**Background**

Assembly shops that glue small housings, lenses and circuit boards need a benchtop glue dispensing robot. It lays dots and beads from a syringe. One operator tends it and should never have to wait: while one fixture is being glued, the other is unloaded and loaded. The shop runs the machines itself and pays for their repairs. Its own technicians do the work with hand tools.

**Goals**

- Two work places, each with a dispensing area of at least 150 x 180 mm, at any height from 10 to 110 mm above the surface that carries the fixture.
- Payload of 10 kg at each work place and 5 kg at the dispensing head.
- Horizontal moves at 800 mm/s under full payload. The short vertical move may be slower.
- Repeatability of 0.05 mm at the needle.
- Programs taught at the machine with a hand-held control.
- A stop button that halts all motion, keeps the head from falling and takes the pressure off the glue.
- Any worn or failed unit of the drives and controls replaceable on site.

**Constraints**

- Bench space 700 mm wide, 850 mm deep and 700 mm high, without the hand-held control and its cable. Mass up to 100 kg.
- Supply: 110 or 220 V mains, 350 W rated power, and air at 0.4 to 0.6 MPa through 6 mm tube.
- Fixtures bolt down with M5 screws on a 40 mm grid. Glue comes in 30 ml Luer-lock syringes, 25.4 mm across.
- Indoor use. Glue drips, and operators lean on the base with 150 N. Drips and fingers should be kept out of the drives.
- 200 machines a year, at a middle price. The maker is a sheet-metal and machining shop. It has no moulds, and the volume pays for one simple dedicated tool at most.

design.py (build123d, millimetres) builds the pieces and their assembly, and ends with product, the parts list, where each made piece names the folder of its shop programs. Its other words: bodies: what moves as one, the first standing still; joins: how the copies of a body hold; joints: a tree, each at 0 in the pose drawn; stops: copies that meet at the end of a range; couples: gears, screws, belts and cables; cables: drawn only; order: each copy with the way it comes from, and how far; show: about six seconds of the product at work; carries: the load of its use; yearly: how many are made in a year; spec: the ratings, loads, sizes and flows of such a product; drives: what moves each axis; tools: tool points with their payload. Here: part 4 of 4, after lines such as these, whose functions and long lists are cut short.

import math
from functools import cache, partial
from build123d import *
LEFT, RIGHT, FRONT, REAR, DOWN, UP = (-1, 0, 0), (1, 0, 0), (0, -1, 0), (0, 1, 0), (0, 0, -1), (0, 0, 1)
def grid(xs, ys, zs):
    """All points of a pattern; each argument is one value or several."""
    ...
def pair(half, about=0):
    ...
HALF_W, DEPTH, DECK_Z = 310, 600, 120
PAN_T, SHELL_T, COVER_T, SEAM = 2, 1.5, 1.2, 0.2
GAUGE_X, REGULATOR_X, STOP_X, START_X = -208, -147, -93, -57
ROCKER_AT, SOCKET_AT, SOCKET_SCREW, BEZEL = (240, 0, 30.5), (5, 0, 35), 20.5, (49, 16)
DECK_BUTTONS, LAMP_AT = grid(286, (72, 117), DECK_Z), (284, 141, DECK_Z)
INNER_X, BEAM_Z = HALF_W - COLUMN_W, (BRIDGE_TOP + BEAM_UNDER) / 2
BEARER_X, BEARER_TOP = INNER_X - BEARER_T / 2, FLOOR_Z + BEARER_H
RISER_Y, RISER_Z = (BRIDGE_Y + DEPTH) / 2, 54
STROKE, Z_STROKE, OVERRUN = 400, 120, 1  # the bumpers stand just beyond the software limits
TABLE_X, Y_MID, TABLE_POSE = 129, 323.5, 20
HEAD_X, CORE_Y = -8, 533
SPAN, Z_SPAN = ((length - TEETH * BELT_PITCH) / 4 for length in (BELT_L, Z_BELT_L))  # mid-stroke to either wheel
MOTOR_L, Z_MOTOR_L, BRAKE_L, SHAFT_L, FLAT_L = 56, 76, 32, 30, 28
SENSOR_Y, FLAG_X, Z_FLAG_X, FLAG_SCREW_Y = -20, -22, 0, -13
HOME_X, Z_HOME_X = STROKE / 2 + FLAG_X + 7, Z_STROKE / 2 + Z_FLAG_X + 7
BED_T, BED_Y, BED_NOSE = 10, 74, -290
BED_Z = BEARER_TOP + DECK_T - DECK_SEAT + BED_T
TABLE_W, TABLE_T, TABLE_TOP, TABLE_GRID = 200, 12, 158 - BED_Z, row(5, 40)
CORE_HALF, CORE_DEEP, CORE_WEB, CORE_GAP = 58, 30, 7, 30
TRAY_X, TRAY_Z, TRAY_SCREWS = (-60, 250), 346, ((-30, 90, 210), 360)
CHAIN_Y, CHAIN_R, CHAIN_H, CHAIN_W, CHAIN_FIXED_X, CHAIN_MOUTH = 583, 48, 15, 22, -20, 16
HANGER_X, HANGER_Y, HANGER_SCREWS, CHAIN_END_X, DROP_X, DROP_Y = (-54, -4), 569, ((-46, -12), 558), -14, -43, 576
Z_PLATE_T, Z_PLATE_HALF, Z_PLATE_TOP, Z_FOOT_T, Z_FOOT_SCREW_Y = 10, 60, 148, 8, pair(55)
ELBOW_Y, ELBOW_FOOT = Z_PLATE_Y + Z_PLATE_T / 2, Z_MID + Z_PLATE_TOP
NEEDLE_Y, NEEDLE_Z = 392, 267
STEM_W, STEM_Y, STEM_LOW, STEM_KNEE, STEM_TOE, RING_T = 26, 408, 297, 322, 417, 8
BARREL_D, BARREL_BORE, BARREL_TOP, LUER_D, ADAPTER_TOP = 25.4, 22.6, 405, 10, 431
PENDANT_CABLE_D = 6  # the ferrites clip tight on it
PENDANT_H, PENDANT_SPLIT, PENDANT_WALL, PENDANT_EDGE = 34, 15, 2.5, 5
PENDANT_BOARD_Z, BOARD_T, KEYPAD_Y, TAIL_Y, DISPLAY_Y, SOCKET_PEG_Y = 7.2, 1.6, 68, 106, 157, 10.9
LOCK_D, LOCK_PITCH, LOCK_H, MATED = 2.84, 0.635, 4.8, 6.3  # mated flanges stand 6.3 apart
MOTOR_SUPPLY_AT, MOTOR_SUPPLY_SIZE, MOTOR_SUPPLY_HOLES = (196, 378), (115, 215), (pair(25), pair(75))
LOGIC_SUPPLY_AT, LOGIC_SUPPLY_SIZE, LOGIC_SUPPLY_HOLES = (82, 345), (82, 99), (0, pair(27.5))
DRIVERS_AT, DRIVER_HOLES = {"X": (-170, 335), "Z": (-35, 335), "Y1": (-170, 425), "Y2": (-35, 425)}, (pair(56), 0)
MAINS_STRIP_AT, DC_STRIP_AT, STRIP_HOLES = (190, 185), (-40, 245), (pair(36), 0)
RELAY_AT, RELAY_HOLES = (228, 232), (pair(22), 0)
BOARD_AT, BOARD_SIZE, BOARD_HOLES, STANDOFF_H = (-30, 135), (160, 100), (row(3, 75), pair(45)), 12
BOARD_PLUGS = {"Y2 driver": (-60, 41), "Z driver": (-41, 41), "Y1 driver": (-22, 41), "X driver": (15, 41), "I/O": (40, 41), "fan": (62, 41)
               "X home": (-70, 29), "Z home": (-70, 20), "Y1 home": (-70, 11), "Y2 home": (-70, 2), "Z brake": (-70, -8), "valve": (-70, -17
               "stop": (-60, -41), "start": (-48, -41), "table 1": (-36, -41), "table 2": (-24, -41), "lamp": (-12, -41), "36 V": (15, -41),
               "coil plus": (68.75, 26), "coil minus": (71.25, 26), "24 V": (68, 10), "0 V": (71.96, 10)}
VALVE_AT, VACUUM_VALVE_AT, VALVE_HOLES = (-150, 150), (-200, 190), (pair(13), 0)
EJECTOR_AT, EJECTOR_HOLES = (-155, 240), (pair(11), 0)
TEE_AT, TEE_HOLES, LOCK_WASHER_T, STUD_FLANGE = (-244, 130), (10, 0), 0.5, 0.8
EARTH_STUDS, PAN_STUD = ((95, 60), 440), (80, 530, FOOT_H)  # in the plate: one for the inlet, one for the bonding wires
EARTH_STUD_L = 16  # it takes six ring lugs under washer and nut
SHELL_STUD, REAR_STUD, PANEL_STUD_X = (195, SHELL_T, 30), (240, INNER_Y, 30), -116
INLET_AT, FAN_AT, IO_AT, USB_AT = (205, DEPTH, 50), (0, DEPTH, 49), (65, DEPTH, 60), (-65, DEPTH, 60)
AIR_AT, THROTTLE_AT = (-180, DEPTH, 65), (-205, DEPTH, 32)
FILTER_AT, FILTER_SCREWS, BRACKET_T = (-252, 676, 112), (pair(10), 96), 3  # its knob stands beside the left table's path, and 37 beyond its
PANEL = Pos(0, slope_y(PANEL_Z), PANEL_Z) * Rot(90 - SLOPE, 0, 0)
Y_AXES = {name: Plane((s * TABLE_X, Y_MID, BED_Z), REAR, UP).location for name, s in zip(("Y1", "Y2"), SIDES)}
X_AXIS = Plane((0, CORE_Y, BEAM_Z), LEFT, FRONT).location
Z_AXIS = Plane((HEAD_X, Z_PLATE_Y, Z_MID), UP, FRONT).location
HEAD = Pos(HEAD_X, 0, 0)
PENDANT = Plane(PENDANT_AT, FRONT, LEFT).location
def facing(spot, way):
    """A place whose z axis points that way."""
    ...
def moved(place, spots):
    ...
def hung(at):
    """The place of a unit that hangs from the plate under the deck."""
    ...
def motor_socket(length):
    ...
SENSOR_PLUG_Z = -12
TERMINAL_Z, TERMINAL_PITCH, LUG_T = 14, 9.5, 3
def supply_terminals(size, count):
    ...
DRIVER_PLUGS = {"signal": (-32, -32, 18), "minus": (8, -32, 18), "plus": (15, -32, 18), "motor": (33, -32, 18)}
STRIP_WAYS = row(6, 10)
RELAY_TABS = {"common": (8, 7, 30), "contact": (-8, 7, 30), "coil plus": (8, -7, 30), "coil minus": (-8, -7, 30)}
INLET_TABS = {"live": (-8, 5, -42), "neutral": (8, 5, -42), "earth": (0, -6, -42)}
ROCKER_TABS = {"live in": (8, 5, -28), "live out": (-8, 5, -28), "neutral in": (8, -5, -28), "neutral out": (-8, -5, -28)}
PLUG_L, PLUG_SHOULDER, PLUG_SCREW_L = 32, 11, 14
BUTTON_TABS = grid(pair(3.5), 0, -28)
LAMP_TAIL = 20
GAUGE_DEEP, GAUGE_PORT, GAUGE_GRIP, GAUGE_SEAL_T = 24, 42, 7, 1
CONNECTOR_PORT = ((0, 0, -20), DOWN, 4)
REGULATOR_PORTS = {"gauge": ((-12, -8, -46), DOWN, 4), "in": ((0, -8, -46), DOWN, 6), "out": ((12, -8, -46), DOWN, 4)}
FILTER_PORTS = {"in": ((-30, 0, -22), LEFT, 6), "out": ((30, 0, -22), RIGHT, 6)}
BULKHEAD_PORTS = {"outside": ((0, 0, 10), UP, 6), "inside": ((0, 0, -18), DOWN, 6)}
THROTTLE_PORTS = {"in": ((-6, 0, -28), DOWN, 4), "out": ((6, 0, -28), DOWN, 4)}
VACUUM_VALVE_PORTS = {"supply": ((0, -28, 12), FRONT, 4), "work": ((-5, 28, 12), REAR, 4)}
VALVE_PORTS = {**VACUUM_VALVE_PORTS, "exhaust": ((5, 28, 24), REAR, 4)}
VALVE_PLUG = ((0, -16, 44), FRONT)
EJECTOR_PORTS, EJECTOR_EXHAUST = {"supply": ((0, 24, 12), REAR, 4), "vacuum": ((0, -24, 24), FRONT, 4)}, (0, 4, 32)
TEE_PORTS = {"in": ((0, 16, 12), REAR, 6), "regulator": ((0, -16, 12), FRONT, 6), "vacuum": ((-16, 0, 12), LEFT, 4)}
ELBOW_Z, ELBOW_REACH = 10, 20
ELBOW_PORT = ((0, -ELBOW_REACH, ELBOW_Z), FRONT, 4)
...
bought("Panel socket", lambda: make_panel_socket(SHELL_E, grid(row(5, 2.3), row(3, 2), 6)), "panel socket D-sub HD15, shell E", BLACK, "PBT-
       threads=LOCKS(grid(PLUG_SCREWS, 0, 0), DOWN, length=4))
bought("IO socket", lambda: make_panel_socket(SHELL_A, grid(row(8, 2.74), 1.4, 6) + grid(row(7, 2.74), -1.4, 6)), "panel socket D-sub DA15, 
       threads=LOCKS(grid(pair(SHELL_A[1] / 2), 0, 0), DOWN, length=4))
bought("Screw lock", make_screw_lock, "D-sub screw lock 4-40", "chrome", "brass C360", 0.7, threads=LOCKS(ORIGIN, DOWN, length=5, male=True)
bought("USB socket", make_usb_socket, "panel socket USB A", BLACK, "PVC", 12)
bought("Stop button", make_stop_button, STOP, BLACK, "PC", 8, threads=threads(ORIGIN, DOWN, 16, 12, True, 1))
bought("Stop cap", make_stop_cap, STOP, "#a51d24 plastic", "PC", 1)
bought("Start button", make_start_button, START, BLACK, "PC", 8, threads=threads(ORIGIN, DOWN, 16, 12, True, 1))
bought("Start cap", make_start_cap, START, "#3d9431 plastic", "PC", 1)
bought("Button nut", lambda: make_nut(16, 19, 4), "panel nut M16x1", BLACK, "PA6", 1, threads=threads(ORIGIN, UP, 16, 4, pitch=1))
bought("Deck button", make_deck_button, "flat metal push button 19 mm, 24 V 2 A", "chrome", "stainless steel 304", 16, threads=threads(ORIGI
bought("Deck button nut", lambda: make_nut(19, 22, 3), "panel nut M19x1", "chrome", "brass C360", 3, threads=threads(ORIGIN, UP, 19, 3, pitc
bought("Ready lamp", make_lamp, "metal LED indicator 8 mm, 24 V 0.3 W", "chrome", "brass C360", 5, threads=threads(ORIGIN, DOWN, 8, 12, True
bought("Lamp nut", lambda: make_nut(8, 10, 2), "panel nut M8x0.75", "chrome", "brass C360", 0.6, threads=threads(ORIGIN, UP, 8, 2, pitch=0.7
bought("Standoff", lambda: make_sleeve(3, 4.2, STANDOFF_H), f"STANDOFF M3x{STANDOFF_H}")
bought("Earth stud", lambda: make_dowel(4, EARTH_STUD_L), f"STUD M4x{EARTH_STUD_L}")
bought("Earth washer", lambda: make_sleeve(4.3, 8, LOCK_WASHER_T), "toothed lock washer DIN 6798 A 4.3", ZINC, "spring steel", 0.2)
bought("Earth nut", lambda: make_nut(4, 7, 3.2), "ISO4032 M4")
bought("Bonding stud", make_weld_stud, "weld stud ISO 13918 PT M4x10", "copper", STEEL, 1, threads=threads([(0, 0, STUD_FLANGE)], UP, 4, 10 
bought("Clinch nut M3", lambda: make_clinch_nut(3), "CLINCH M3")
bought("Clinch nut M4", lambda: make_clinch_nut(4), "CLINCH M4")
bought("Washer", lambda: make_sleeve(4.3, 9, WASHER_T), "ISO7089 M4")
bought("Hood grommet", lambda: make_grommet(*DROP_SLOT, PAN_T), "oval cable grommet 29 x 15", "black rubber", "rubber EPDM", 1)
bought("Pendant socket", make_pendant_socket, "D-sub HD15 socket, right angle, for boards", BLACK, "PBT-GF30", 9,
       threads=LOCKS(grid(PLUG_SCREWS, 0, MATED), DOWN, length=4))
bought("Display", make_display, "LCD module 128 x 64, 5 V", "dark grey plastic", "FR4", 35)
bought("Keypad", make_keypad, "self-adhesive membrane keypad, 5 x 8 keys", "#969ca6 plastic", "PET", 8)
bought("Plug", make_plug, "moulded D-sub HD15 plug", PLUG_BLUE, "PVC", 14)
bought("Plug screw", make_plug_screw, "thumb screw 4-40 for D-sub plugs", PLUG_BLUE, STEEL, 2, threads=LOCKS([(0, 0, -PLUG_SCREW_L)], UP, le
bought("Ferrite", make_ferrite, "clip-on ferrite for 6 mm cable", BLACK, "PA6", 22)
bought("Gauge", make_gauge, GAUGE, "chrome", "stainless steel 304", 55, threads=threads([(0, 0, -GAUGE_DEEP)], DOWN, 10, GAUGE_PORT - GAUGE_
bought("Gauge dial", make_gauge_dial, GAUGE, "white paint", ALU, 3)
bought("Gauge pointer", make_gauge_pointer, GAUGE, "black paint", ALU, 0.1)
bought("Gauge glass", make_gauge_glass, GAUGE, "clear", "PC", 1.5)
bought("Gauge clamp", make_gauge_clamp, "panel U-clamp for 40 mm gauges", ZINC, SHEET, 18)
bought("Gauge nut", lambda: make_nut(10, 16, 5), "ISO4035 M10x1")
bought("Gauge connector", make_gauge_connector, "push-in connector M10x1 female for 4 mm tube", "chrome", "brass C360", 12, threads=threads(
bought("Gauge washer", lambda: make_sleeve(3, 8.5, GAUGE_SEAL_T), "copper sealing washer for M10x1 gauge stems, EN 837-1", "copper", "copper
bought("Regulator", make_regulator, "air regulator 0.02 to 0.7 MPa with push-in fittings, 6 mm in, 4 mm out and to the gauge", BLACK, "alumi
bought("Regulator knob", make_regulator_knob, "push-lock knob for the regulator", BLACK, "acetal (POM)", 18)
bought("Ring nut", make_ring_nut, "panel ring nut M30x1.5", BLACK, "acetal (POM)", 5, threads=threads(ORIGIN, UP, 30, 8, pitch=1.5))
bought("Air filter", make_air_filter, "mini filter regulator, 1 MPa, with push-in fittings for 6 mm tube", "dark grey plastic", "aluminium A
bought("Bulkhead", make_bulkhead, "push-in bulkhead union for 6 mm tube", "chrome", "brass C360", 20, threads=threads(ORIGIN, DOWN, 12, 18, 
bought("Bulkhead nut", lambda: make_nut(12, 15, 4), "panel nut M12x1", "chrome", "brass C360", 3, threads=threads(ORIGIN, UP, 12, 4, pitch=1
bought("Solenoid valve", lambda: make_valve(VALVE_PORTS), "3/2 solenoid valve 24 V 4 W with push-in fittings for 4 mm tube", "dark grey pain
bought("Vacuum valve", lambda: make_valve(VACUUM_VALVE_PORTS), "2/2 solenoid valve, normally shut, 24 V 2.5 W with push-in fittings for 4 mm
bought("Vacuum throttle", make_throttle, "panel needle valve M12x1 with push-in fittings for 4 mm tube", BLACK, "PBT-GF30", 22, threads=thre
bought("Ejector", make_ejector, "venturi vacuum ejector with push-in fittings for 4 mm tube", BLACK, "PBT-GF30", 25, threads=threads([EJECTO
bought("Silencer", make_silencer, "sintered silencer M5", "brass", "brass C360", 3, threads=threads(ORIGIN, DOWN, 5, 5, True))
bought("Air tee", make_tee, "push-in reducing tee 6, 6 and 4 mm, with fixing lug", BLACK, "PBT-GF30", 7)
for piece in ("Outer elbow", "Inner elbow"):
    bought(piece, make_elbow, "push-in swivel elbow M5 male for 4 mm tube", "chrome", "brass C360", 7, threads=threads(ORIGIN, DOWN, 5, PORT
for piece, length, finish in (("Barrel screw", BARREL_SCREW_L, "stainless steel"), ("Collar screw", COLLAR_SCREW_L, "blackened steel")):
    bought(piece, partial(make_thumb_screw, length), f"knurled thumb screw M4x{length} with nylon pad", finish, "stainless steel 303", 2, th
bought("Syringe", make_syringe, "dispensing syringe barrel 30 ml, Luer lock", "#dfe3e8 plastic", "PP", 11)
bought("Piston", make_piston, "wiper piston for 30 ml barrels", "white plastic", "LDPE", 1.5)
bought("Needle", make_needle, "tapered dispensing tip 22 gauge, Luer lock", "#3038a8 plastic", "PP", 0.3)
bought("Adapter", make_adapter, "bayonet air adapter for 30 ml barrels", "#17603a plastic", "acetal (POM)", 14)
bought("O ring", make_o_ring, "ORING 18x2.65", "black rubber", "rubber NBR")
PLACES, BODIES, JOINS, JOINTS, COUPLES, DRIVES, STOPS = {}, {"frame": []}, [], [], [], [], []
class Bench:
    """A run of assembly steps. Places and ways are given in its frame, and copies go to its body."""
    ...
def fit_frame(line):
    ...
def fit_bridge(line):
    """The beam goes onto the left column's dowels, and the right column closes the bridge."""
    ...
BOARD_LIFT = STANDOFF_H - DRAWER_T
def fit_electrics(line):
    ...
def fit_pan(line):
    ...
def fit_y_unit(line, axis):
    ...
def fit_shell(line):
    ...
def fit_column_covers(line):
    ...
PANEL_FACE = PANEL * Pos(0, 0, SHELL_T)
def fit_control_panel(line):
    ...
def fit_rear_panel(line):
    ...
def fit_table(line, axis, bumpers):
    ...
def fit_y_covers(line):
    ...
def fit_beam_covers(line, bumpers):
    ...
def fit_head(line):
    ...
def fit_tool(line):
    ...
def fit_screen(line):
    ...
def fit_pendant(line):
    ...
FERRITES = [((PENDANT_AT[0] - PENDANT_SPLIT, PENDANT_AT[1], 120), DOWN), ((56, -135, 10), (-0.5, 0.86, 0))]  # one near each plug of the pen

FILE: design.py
def assemble():
    line = Bench()
    fit_frame(line)
    bumpers = fit_bridge(line)
    fit_column_covers(line)
    for axis in Y_AXES:
        fit_table(line, axis, fit_y_unit(line, axis))
    fit_beam_covers(line, bumpers)
    fit_head(line)
    fit_electrics(line)
    fit_shell(line)
    fit_control_panel(line)
    fit_rear_panel(line)
    fit_pan(line)
    fit_y_covers(line)
    fit_tool(line)
    fit_screen(line)
    fit_pendant(line)
    return line.steps


ORDER = assemble()


# ---------------------------------------------------------------- cables and tubes
# Mains, 7.8 A at 110 V: cores of 1 mm2 from the inlet on, and a cord for 10 A in the box.
# Earth: inlet > its own stud in the drawer plate. A second stud there bonds both supplies, the shell, the control panel, the rear panel and the pan.
# 36 V, 9.7 A, motor supply: > DC terminals; from there a pair to each of the four drivers (5.6 A peak), and a pair to the board, which watches the rail.
# 24 V, 2.2 A, logic supply: > motion board, which makes 5 V and 3.3 V and feeds all that follows.
# Motors X, Y1, Y2, Z, 4 A a phase: four cores of 0.75 mm2 from the driver of that name. Step, direction, enable and alarm: six cores from the board's plug of that name.
# Home sensors X, Y1, Y2, Z: three cores each to an optocoupled input. Z brake, both valves, lamp, relay coil: two cores each from a switched output. Fan: two cores from 24 V.
# Stop button: two cores to the board, where its closed contact feeds brake and both valves. Opening it closes the brake at once and vents the syringe through the idle ejector.
# The controller ramps all axes down (0.27 s) and disables the drivers; a timer on the board drops the relay after 0.45 s whatever the controller does. Start is needed to close it again.
# The brake opens only while all four drivers are powered and give no alarm: that is wired on the board, past the controller, which also closes it when the rail sags.
# Start and both table buttons: two cores each to an input. Pendant, I/O and USB sockets: one cable each.
# Air: filter > bulkhead > tee > regulator (and gauge) > valve > left column > drag chain > Z plate with its two elbows > syringe.
# Suck-back, at line pressure: tee > vacuum valve > throttle on the rear panel > ejector, which draws on the valve's exhaust.

# Lines are tied at both ends of the drag chain, and mains tabs take insulated receptacles; ties, receptacles and plug housings are not drawn
CABLES = []
LIVE, NEUTRAL, EARTH, PLUS, MINUS = "brown plastic", "blue plastic", "green plastic", "red plastic", "black plastic"
SIGNAL, POWER, TUBE = "grey plastic", "black rubber", "#eceeee plastic"


def bent(body, d, corners):
    """Points and directions along straight runs whose corners are rounded to four diameters."""
    points = [Vector(c) for c in corners]
    runs = [b - a for a, b in zip(points, points[1:])]
    wanted = [0, *(4 * d * math.tan(math.radians(a.get_angle(b)) / 2) for a, b in zip(runs, runs[1:])), 0]
    room = [min(1, 0.98 * run.length / (a + b or 1)) for run, a, b in zip(runs, wanted, wanted[1:])]
    back = [0, *(w * min(a, b) for w, a, b in zip(wanted[1:], room, room[1:])), 0]
    through = []
    for a, run, first, last in zip(points, runs, back, back[1:]):
        way = run.normalized()
        ends = [first, run.length - last] if run.length - first - last > 3 else [first if last else run.length]
        through += [[body, [round(v, 2) for v in a + way * s], [round(v, 4) for v in way]] for s in ends]
    return through


def lay(d, finish, *corners):
    CABLES.append({"d": d, "finish": finish, "through": bent("frame", d, corners)})


def lay_twin(*corners):
    for finish, side in zip((MINUS, PLUS), pair(1.25)):
        lay(1.6, finish, *moved(Pos(side, 0, 0), corners))


def in_bay(at, spot):
    return moved(hung(at), [spot])[0]


def drop(spot, z):
    """From a terminal straight down to a lane over the base pan."""
    return [spot, (*spot[:2], z)]


def plug(name, z):
    """The board hangs face down, so pin 1 of each plug lies toward +x: plus for fan and valves, minus for the 36 V rail."""
    return drop(in_bay(BOARD_AT, (*BOARD_PLUGS[name], BOARD_LIFT + BOARD_T)), z)


def stub(place, spot, length, way=DOWN):
    """From a terminal or port straight out of its unit."""
    return moved(place, [spot, tuple(Vector(spot) + Vector(way) * length)])


def port(place, fitting, length):
    return stub(place, fitting[0], length, fitting[1])


def link(finish, a, b, z):
    lay(2.5, finish, *drop(a, z), *drop(b, z)[::-1])

def wire_power():
    inlet, rocker = facing(INLET_AT, REAR), facing(ROCKER_AT, FRONT)
    big = [in_bay(MOTOR_SUPPLY_AT, spot) for spot in supply_terminals(MOTOR_SUPPLY_SIZE, 9)]
    small = [in_bay(LOGIC_SUPPLY_AT, spot) for spot in supply_terminals(LOGIC_SUPPLY_SIZE, 5)]
    way = lambda at, i, side: in_bay(at, (STRIP_WAYS[i], 5.5 * side, TERMINAL_Z))
    relay = {name: in_bay(RELAY_AT, tab) for name, tab in RELAY_TABS.items()}
    for pole, (name, finish) in enumerate((("live", LIVE), ("neutral", NEUTRAL))):
        tab, lane = stub(inlet, INLET_TABS[name], 15), 252 - 5 * pole
        lay(2.5, finish, *tab, (tab[0][0], 510, 35), (lane, 450, 35), (lane, 90, 35), *stub(rocker, ROCKER_TABS[name + " in"], 20)[::-1])
        lay(2.5, finish, *stub(rocker, ROCKER_TABS[name + " out"], 20), *drop(way(MAINS_STRIP_AT, 3 * pole + 1, -1), 40)[::-1])
        link(finish, way(MAINS_STRIP_AT, 3 * pole + 1, 1), big[1] if pole else relay["common"], 30)
        link(finish, way(MAINS_STRIP_AT, 3 * pole + 2, 1), small[pole], 39)
    link(LIVE, relay["contact"], big[0], 33)
    main, bond = grid(*EARTH_STUDS, BEARER_TOP - EARTH_STUD_L)
    lay(2.5, EARTH, *stub(inlet, INLET_TABS["earth"], 15), (INLET_AT[0], 510, 38), *drop(main, 38)[::-1])
    for supply, z in ((big, 36), (small, 39)):
        link(EARTH, supply[2], bond, z)
    tip = lambda place, length: stub(place, (0, 0, 10), length, UP)
    lay(2.5, EARTH, *tip(facing(REAR_STUD, FRONT), 25), (235, 520, 30), *drop(bond, 30)[::-1])
    lay(2.5, EARTH, *tip(facing(SHELL_STUD, REAR), 25), (120, 110, 22), *drop(bond, 22)[::-1])
    lay(2.5, EARTH, *tip(PANEL * facing((PANEL_STUD_X, 0, 0), DOWN), 38), (-60, 70, 22), (70, 150, 22), *drop(bond, 25)[::-1])
    x, y, _ = PAN_STUD
    lay(2.5, EARTH, *stub(Pos(PAN_STUD), (0, 0, EARTH_STUD_L), 14, UP), (x - 160, y + 15, 22), (x - 160, y - 40, 22), *drop(bond, 22)[::-1])  # slack to lay the pan aside
    link(PLUS, big[6], way(DC_STRIP_AT, 5, -1), 27)
    link(MINUS, big[3], way(DC_STRIP_AT, 2, -1), 24)
    for at, (i, side) in zip(DRIVERS_AT.values(), ((0, -1), (2, 1), (0, 1), (1, 1))):
        link(MINUS, way(DC_STRIP_AT, i, side), in_bay(at, DRIVER_PLUGS["minus"]), 39)
        link(PLUS, way(DC_STRIP_AT, i + 3, side), in_bay(at, DRIVER_PLUGS["plus"]), 36)
    for finish, i, side in zip((PLUS, MINUS), (4, 1), pair(2.5)):
        lay(1.6, finish, *drop(way(DC_STRIP_AT, i, -1), 42), *moved(Pos(side, 0, 0), plug("36 V", 42))[::-1])
    for finish, terminal, name, z in ((MINUS, small[3], "0 V", 33), (PLUS, small[4], "24 V", 30)):
        lay(2, finish, *drop(terminal, z), *plug(name, z)[::-1])
    for finish, name in ((PLUS, "coil plus"), (MINUS, "coil minus")):
        lay(1.6, finish, *plug(name, 36), *drop(relay[name], 36)[::-1])


def wire_controls():
    for name, x in (("stop", STOP_X), ("start", START_X)):
        for tab, finish, side in zip(BUTTON_TABS, (PLUS, MINUS), pair(1.25)):
            lay(1.6, finish, *stub(PANEL_FACE * Pos(x, 0, 0), tab, 20), *moved(Pos(side, 0, 0), plug(name, 42))[::-1])

    def round_bearer(spot, y, z):
        """The deck's leads travel with the shell: down outside the bearer and round its front end, to plugs on the board."""
        return [*drop(spot, z), (spot[0], y, z), (230, y, z), (150, 35 + y, z - 26), (40, 60 + y, z - 26)]

    for i, at in enumerate(DECK_BUTTONS):
        for tab, finish, side in zip(BUTTON_TABS, (PLUS, MINUS), pair(1.25)):
            lay(1.6, finish, *round_bearer(*moved(Pos(at), [tab]), 11 - side, 66 - 3 * i), *moved(Pos(side, 0, 0), plug(f"table {i + 1}", 40 - 3 * i))[::-1])
    lay(2.5, SIGNAL, *round_bearer((*LAMP_AT[:2], DECK_Z - LAMP_TAIL), 11, 59), *plug("lamp", 33)[::-1])
    lay(4, SIGNAL, *stub(facing(SOCKET_AT, FRONT), (0, 0, -11), 20), *plug("pendant", 30)[::-1])
    lay(5, SIGNAL, *stub(facing(IO_AT, REAR), (0, 0, -11 - SHELL_T), 30), (35, 490, 33), (35, 280, 33), *plug("I/O", 33)[::-1])
    lay(4, SIGNAL, *stub(facing(USB_AT, REAR), (0, 0, -22), 25), (-100, 490, 22), *plug("USB", 22)[::-1])
    lay_twin(*stub(facing(FAN_AT, REAR), (0, 0, -SHELL_T - 15), 20), (-15, 500, 38), (-15, 280, 38), *plug("fan", 38)[::-1])
    for name, at, lane in (("valve", VALVE_AT, 112), ("vacuum", VACUUM_VALVE_AT, 106)):
        lead = port(hung(at), VALVE_PLUG, at[1] + VALVE_PLUG[0][1] - lane)
        for finish, side in zip((MINUS, PLUS), pair(1.25)):
            lay(1.6, finish, *moved(Pos(side, 0, 0), [lead[0], (lead[1][0], lane - side, lead[1][2]), *plug(name, lead[1][2])[::-1]]))


def wire_axes():
    for (axis, at), z in zip(DRIVERS_AT.items(), (34, 34, 29, 29)):
        lay(5, SIGNAL, *plug(f"{axis} driver", z), *drop(in_bay(at, DRIVER_PLUGS["signal"]), z)[::-1])
    output = lambda axis, z: drop(in_bay(DRIVERS_AT[axis], DRIVER_PLUGS["motor"]), z)
    for axis, frame in Y_AXES.items():
        socket = stub(frame * Pos(SPAN, 0, -BED_T), motor_socket(MOTOR_L), 20, LEFT)
        lay(6, POWER, *output(axis, 28), (socket[0][0], 465, 28), *socket[::-1])
        lay(3, SIGNAL, *plug(f"{axis} home", 26), *drop(moved(frame, [(HOME_X, SENSOR_Y, SENSOR_PLUG_Z)])[0], 26)[::-1])

    def riser(lane, deep, y, z):
        """Along the left bearer, through its window, up the column's duct and into the beam."""
        x, low, duct = -250 + 6 * lane, RISER_Y - 12 + 4.8 * lane, -INNER_X - deep
        return [(x, 470, 26), (x, low, 48), (duct, low, 48), (duct, low, 150), (duct, y, 300), (duct, y, z)]

    lay(3, SIGNAL, *plug("X home", 20), (-120, 290, 20), *riser(1, 5, 578, 360), (-HOME_X, 578, 360), *stub(X_AXIS, (HOME_X, SENSOR_Y, SENSOR_PLUG_Z), 25)[::-1])
    lay(6, POWER, *output("X", 24), *riser(5, 11, 577, 370), (-160, 577, 362), *stub(X_AXIS * Pos(SPAN, 0, -CORE_WEB), motor_socket(MOTOR_L), 40, LEFT)[::-1])

    z_motor = Z_AXIS * Pos(Z_SPAN, 0, -Z_PLATE_T)
    to_head(6, POWER, [*output("Z", 24), *riser(4, 11, 568, 370), (-190, 568, 368)], -5.5, 8, 502, stub(z_motor, motor_socket(Z_MOTOR_L), 18.8, LEFT))
    to_head(3, SIGNAL, [*plug("Z brake", 20), (-108, 290, 20), *riser(2, 5, 567, 360), (-190, 572, 358)], -0.8, 2, 500, stub(z_motor, (-33, 0, -Z_MOTOR_L - 10), 22, LEFT))
    to_head(3, SIGNAL, [*plug("Z home", 20), (-114, 290, 20), *riser(3, 5, 570.5, 360), (-190, 576, 355)], 2.4, -2, 496,
            stub(Z_AXIS, (Z_HOME_X, SENSOR_Y, SENSOR_PLUG_Z), 18))
    to_head(ELBOW_PORT[2], TUBE, [*port(hung(VALVE_AT), VALVE_PORTS["work"], 18), (-132, 230, 30), (-132, 270, 26), (-250, 320, 26), *riser(0, 6, 574.3, 362), (-190, 582, 354)],
            6.2, -7, 540, port(HEAD * INNER_ELBOW, ELBOW_PORT, 26))
    CABLES.append({"d": CHAIN_H, "finish": BLACK, "through": chain_loop(CHAIN_Y)})  # the drag chain, without its links


CHAIN_Z = TRAY_Z + SHELL_T + CHAIN_H / 2 + 0.5


def chain_loop(y):
    start, end, high = CHAIN_FIXED_X + CHAIN_MOUTH, HEAD_X + CHAIN_END_X + CHAIN_MOUTH, CHAIN_Z + 2 * CHAIN_R
    bend = (start + end + STROKE / 2 + 8) / 2
    return [["frame", (start, y, CHAIN_Z), RIGHT], ["frame", (bend, y, CHAIN_Z), RIGHT], ["frame", (bend + CHAIN_R, y, CHAIN_Z + CHAIN_R), UP],
            ["frame", (bend, y, high), LEFT], ["head", (end, y, high), LEFT]]


def to_head(d, finish, below, across, along, turn_z, end):
    """A line from the base through the drag chain and the hood's floor to its unit in the head."""
    y, high, x = CHAIN_Y + across, CHAIN_Z + 2 * CHAIN_R, HEAD_X + DROP_X + along
    fixed = bent("frame", d, [*below, (TRAY_X[0] - 30, y, CHAIN_Z), (CHAIN_FIXED_X, y, CHAIN_Z)])
    carried = bent("head", d, [(HEAD_X + CHAIN_END_X + 10, y, high), (HEAD_X + CHAIN_END_X, y, high), (x, DROP_Y + 1, high), (x, DROP_Y, turn_z), *end[::-1]])
    CABLES.append({"d": d, "finish": finish, "through": fixed + chain_loop(y) + carried})


def lay_tube(start, end, *via):
    """Each end is (place, port, straight run). The tube has the size that its ports take."""
    (size,) = {start[1][2], end[1][2]}
    lay(size, TUBE, *port(*start), *via, *port(*end)[::-1])


def lay_tubes():
    regulator, bulkhead, throttle = PANEL * Pos(REGULATOR_X, 0, 0), facing(AIR_AT, REAR), Pos(0, -SHELL_T, 0) * facing(THROTTLE_AT, REAR)
    tee, valve, vacuum_valve, ejector = map(hung, (TEE_AT, VALVE_AT, VACUUM_VALVE_AT, EJECTOR_AT))
    lay_tube((Pos(FILTER_AT), FILTER_PORTS["out"], 42), (bulkhead, BULKHEAD_PORTS["outside"], 30))
    lay_tube((bulkhead, BULKHEAD_PORTS["inside"], 42), (tee, TEE_PORTS["in"], 344))
    lay_tube((tee, TEE_PORTS["regulator"], 26), (regulator, REGULATOR_PORTS["in"], 42))
    lay_tube((regulator, REGULATOR_PORTS["gauge"], 28), (PANEL_FACE * Pos(GAUGE_X, 0, GAUGE_GRIP - GAUGE_PORT), CONNECTOR_PORT, 18))
    lay_tube((regulator, REGULATOR_PORTS["out"], 44), (valve, VALVE_PORTS["supply"], 16))
    lay_tube((tee, TEE_PORTS["vacuum"], 28), (vacuum_valve, VACUUM_VALVE_PORTS["supply"], 12))
    lay_tube((vacuum_valve, VACUUM_VALVE_PORTS["work"], 20), (throttle, THROTTLE_PORTS["in"], 285))
    lay_tube((throttle, THROTTLE_PORTS["out"], 250), (ejector, EJECTOR_PORTS["supply"], 18), (-155, 290, 34))
    lay_tube((ejector, EJECTOR_PORTS["vacuum"], 10), (valve, VALVE_PORTS["exhaust"], 10))
    CABLES.append({"d": 4, "finish": TUBE, "through": [  # its bow is the slack for the Z stroke
        ["head", (HEAD_X, ELBOW_Y - ELBOW_REACH, ELBOW_FOOT + ELBOW_Z), FRONT], ["head", (HEAD_X + 28, 382, 598), (0.42, -0.87, -0.26)],
        ["head", (HEAD_X + 48, 322, 550), (0, -0.2, -1)], ["slide", (HEAD_X + 14, 368, 488), (-0.35, 0.55, -0.75)], ["slide", (HEAD_X, NEEDLE_Y, ADAPTER_TOP), DOWN]]})


def lay_pendant_cable():
    x, y, z = moved(PENDANT, [(0, -MATED - PLUG_L, PENDANT_SPLIT)])[0]  # the end of its plug
    tail = [(0, TAIL_Y, PENDANT_H), (0, TAIL_Y, 29), (0, TAIL_Y - 40, 29), (0, TAIL_Y - 40, 23), (0, TAIL_Y, 23), (0, TAIL_Y, PENDANT_BOARD_Z + BOARD_T)]
    CABLES.append({"d": 0.3, "finish": SIGNAL, "through": bent("pendant", 0.6, moved(PENDANT, tail))})  # the keypad's flat tail, 110 long and folded once
    upper, lower = ([["frame", tuple(Vector(at) + Vector(way) * s), way] for s in pair(20)] for at, way in FERRITES)
    CABLES.append({"d": PENDANT_CABLE_D, "finish": POWER, "through": [
        ["pendant", (x, y, z), DOWN], *upper, *bent("frame", PENDANT_CABLE_D, [(x, y, 60), (x, y, 3), (x, -235, 3), (45, -235, 3)]),
        ["frame", (75, -192, 4), REAR], *lower,
        ["frame", (SOCKET_AT[0], -MATED - PLUG_L, SOCKET_AT[2]), REAR]]})


wire_power()
wire_controls()
wire_axes()
lay_tubes()
lay_pendant_cable()


def bead(table, x):
    """Moves that lay a rectangular bead on one table, round the centre line x."""
    left, right = pair(60, HEAD_X - x)
    steps = [({"X": right, table: 0}, 0.7), ({"Z": -102}, 0.5), ({"X": left}, 0.4), ({table: 120}, 0.4), ({"X": right}, 0.4), ({table: 0}, 0.4), ({"Z": 0}, 0.4)]
    return [{"move": move, "seconds": seconds} for move, seconds in steps]


SHOW = [*bead("Y2", TABLE_X), {"move": {"Y2": -210, "Y1": 150, "X": 0}, "seconds": 0.7}, *bead("Y1", -TABLE_X), {"move": {"X": 0, "Y2": 0}, "seconds": 0.7}]


def copies(piece):
    shape = MAKERS[piece]()
    return [place * shape for place in PLACES[piece]]


if __name__ == "__main__":
    assembly = Compound(children=[
        *copies("Base pan"),  # Base pan
        *copies("Drawer plate"),  # Drawer plate
        *copies("Deck angle"),  # Deck angle
        *copies("Side bearer"),  # Side bearer
        *copies("Deck plate"),  # Deck plate
        *copies("Shell top"),  # Shell top
        *copies("Shell side"),  # Shell side
        *copies("Front strip"),  # Front strip
        *copies("Socket bezel"),  # Socket bezel
        *copies("Control panel"),  # Control panel
        *copies("Rear panel"),  # Rear panel
        *copies("Filter bracket"),  # Filter bracket
        *copies("Screen foot"),  # Screen foot
        *copies("Screen"),  # Screen
        *copies("Pendant holder"),  # Pendant holder
        *copies("Right column"),  # Right column
        *copies("Left column"),  # Left column
        *copies("Column cover"),  # Column cover
        *copies("Beam core"),  # Beam core
        *copies("Beam end"),  # Beam end
        *copies("Beam front cover"),  # Beam front cover
        *copies("Beam top cover"),  # Beam top cover
        *copies("Beam rear cover"),  # Beam rear cover
        *copies("Chain tray"),  # Chain tray
        *copies("X saddle"),  # X saddle
        *copies("Head spacer"),  # Head spacer
        *copies("Y bed"),  # Y bed
        *copies("Y front support"),  # Y front support
        *copies("Y rear support"),  # Y rear support
        *copies("Y saddle"),  # Y saddle
        *copies("Table cheek"),  # Table cheek
        *copies("Table"),  # Table
        *copies("Y cover"),  # Y cover
        *copies("Cover rib"),  # Cover rib
        *copies("Beam rib"),  # Beam rib
        *copies("Tension block"),  # Tension block
        *copies("X tension block"),  # X tension block
        *copies("Idler pin"),  # Idler pin
        *copies("Jack post"),  # Jack post
        *copies("Belt clamp"),  # Belt clamp
        *copies("Clamp jaw"),  # Clamp jaw
        *copies("Home flag"),  # Home flag
        *copies("Z plate"),  # Z plate
        *copies("Z foot"),  # Z foot
        *copies("Z stop"),  # Z stop
        *copies("Z saddle"),  # Z saddle
        *copies("Z cheek"),  # Z cheek
        *copies("Tool plate"),  # Tool plate
        *copies("Hood wrap"),  # Hood wrap
        *copies("Hood side"),  # Hood side
        *copies("Hood floor"),  # Hood floor
        *copies("Chain hanger"),  # Chain hanger
        *copies("Holder bar"),  # Holder bar
        *copies("Holder stem"),  # Holder stem
        *copies("Upper ring"),  # Upper ring
        *copies("Lower ring"),  # Lower ring
        *copies("Motion board"),  # Motion board
        *copies("Pendant board"),  # Pendant board
        *copies("Pendant bottom"),  # Pendant bottom
        *copies("Pendant top"),  # Pendant top
        *copies("Pendant lens"),  # Pendant lens
        *copies("Foot"),  # Foot
        *copies("Bumper"),  # Bumper
        *copies("Z bumper"),  # Z bumper
        *copies("Rail"),  # Rail
        *copies("Guide block"),  # Guide block
        *copies("Z rail"),  # Z rail
        *copies("Z guide block"),  # Z guide block
        *copies("Motor"),  # Motor
        *copies("Rotor"),  # Rotor
        *copies("Z motor"),  # Z motor
        *copies("Z rotor"),  # Z rotor
        *copies("Z brake"),  # Z brake
        *copies("Pulley"),  # Pulley
        *copies("Idler"),  # Idler
        *copies("Set screw"),  # Set screw
        *copies("Belt"),  # Belt
        *copies("Z belt"),  # Z belt
        *copies("Bearing inner ring"),  # Bearing inner ring
        *copies("Bearing outer ring"),  # Bearing outer ring
        *copies("E clip"),  # E clip
        *copies("Home sensor"),  # Home sensor
        *copies("Chain end"),  # Chain end
        *copies("Motor supply"),  # Motor supply
        *copies("Logic supply"),  # Logic supply
        *copies("Stepper driver"),  # Stepper driver
        *copies("Mains terminals"),  # Mains terminals
        *copies("DC terminals"),  # DC terminals
        *copies("Stop relay"),  # Stop relay
        *copies("Mains inlet"),  # Mains inlet
        *copies("Rocker switch"),  # Rocker switch
        *copies("Rocker"),  # Rocker
        *copies("Fan"),  # Fan
        *copies("Panel socket"),  # Panel socket
        *copies("IO socket"),  # IO socket
        *copies("Screw lock"),  # Screw lock
        *copies("USB socket"),  # USB socket
        *copies("Stop button"),  # Stop button
        *copies("Stop cap"),  # Stop cap
        *copies("Start button"),  # Start button
        *copies("Start cap"),  # Start cap
        *copies("Button nut"),  # Button nut
        *copies("Deck button"),  # Deck button
        *copies("Deck button nut"),  # Deck button nut
        *copies("Ready lamp"),  # Ready lamp
        *copies("Lamp nut"),  # Lamp nut
        *copies("Standoff"),  # Standoff
        *copies("Earth stud"),  # Earth stud
        *copies("Earth washer"),  # Earth washer
        *copies("Earth nut"),  # Earth nut
        *copies("Bonding stud"),  # Bonding stud
        *copies("Clinch nut M3"),  # Clinch nut M3
        *copies("Clinch nut M4"),  # Clinch nut M4
        *copies("Washer"),  # Washer
        *copies("Hood grommet"),  # Hood grommet
        *copies("Pendant socket"),  # Pendant socket
        *copies("Display"),  # Display
        *copies("Keypad"),  # Keypad
        *copies("Plug"),  # Plug
        *copies("Plug screw"),  # Plug screw
        *copies("Ferrite"),  # Ferrite
        *copies("Gauge"),  # Gauge
        *copies("Gauge dial"),  # Gauge dial
        *copies("Gauge pointer"),  # Gauge pointer
        *copies("Gauge glass"),  # Gauge glass
        *copies("Gauge clamp"),  # Gauge clamp
        *copies("Gauge nut"),  # Gauge nut
        *copies("Gauge connector"),  # Gauge connector
        *copies("Gauge washer"),  # Gauge washer
        *copies("Regulator"),  # Regulator
        *copies("Regulator knob"),  # Regulator knob
        *copies("Ring nut"),  # Ring nut
        *copies("Air filter"),  # Air filter
        *copies("Bulkhead"),  # Bulkhead
        *copies("Bulkhead nut"),  # Bulkhead nut
        *copies("Solenoid valve"),  # Solenoid valve
        *copies("Vacuum valve"),  # Vacuum valve
        *copies("Vacuum throttle"),  # Vacuum throttle
        *copies("Ejector"),  # Ejector
        *copies("Silencer"),  # Silencer
        *copies("Air tee"),  # Air tee
        *copies("Outer elbow"),  # Outer elbow
        *copies("Inner elbow"),  # Inner elbow
        *copies("Barrel screw"),  # Barrel screw
        *copies("Collar screw"),  # Collar screw
        *copies("Syringe"),  # Syringe
        *copies("Piston"),  # Piston
        *copies("Needle"),  # Needle
        *copies("Adapter"),  # Adapter
        *copies("O ring"),  # O ring
        *copies("Dowel 6x16"),  # Dowel 6x16
        *copies("Cap screw M6x20"),  # Cap screw M6x20
        *copies("Pan screw M4x8"),  # Pan screw M4x8
        *copies("Cap screw M4x14"),  # Cap screw M4x14
        *copies("Cap screw M3x8"),  # Cap screw M3x8
        *copies("Cap screw M4x12"),  # Cap screw M4x12
        *copies("Cap screw M4x30"),  # Cap screw M4x30
        *copies("Cap screw M3x20"),  # Cap screw M3x20
        *copies("Cap screw M3x10"),  # Cap screw M3x10
        *copies("Pan screw M3x6"),  # Pan screw M3x6
        *copies("Dowel 4x16"),  # Dowel 4x16
        *copies("Cap screw M5x16"),  # Cap screw M5x16
        *copies("Dowel 6x20"),  # Dowel 6x20
        *copies("Cap screw M8x30"),  # Cap screw M8x30
        *copies("Pan screw M3x10"),  # Pan screw M3x10
        *copies("Cap screw M6x16"),  # Cap screw M6x16
        *copies("Dowel 4x26"),  # Dowel 4x26
        *copies("Pan screw M3x8"),  # Pan screw M3x8
        *copies("Dowel 5x24"),  # Dowel 5x24
        *copies("Cap screw M5x25"),  # Cap screw M5x25
        *copies("Cap screw M4x16"),  # Cap screw M4x16
        *copies("Pan screw M4x6"),  # Pan screw M4x6
        *copies("Cap screw M4x10"),  # Cap screw M4x10
        *copies("Cap screw M3x25"),  # Cap screw M3x25
        *copies("Countersunk screw M4x8"),  # Countersunk screw M4x8
        *copies("Countersunk screw M3x8"),  # Countersunk screw M3x8
        *copies("Cap screw M6x12"),  # Cap screw M6x12
        *copies("Dowel 4x22"),  # Dowel 4x22
        *copies("Cap screw M4x40"),  # Cap screw M4x40
        *copies("Cap screw M3x12"),  # Cap screw M3x12
        *copies("Tapping screw 2.9x13"),  # Tapping screw 2.9x13
    ])

product = {
    "name": "JT-D3441 twin-table glue dispensing robot",
    "yearly": 200,
    "pieces": PIECES,
    "bodies": BODIES,
    "joins": JOINS,
    "joints": JOINTS,
    "stops": STOPS,
    "couples": COUPLES,
    "drives": DRIVES,
    "tools": [{"on": "Tool plate-1", "at": [HEAD_X, NEEDLE_Y, NEEDLE_Z], "payload_kg": 5},
              *[{"on": f"Table-{i}", "at": [x, Y_MID + TABLE_POSE, BED_Z + TABLE_TOP], "payload_kg": 10} for i, x in enumerate(pair(TABLE_X), 1)]],
    "carries": [{"on": ["Table-1"], "newtons": 98}, {"on": ["Table-2"], "newtons": 98}, {"on": ["Tool plate-1"], "newtons": 49}],
    "cables": CABLES,
    "order": ORDER,
    "show": SHOW,
    "spec": {"grams": 86000, "volts": 220, "watts": 350,
             "flows": [{"of": "glue", "bar": 5, "in": [HEAD_X, NEEDLE_Y, STEM_KNEE], "out": [HEAD_X, NEEDLE_Y, NEEDLE_Z + 1], "bore": 0.4}]},
}
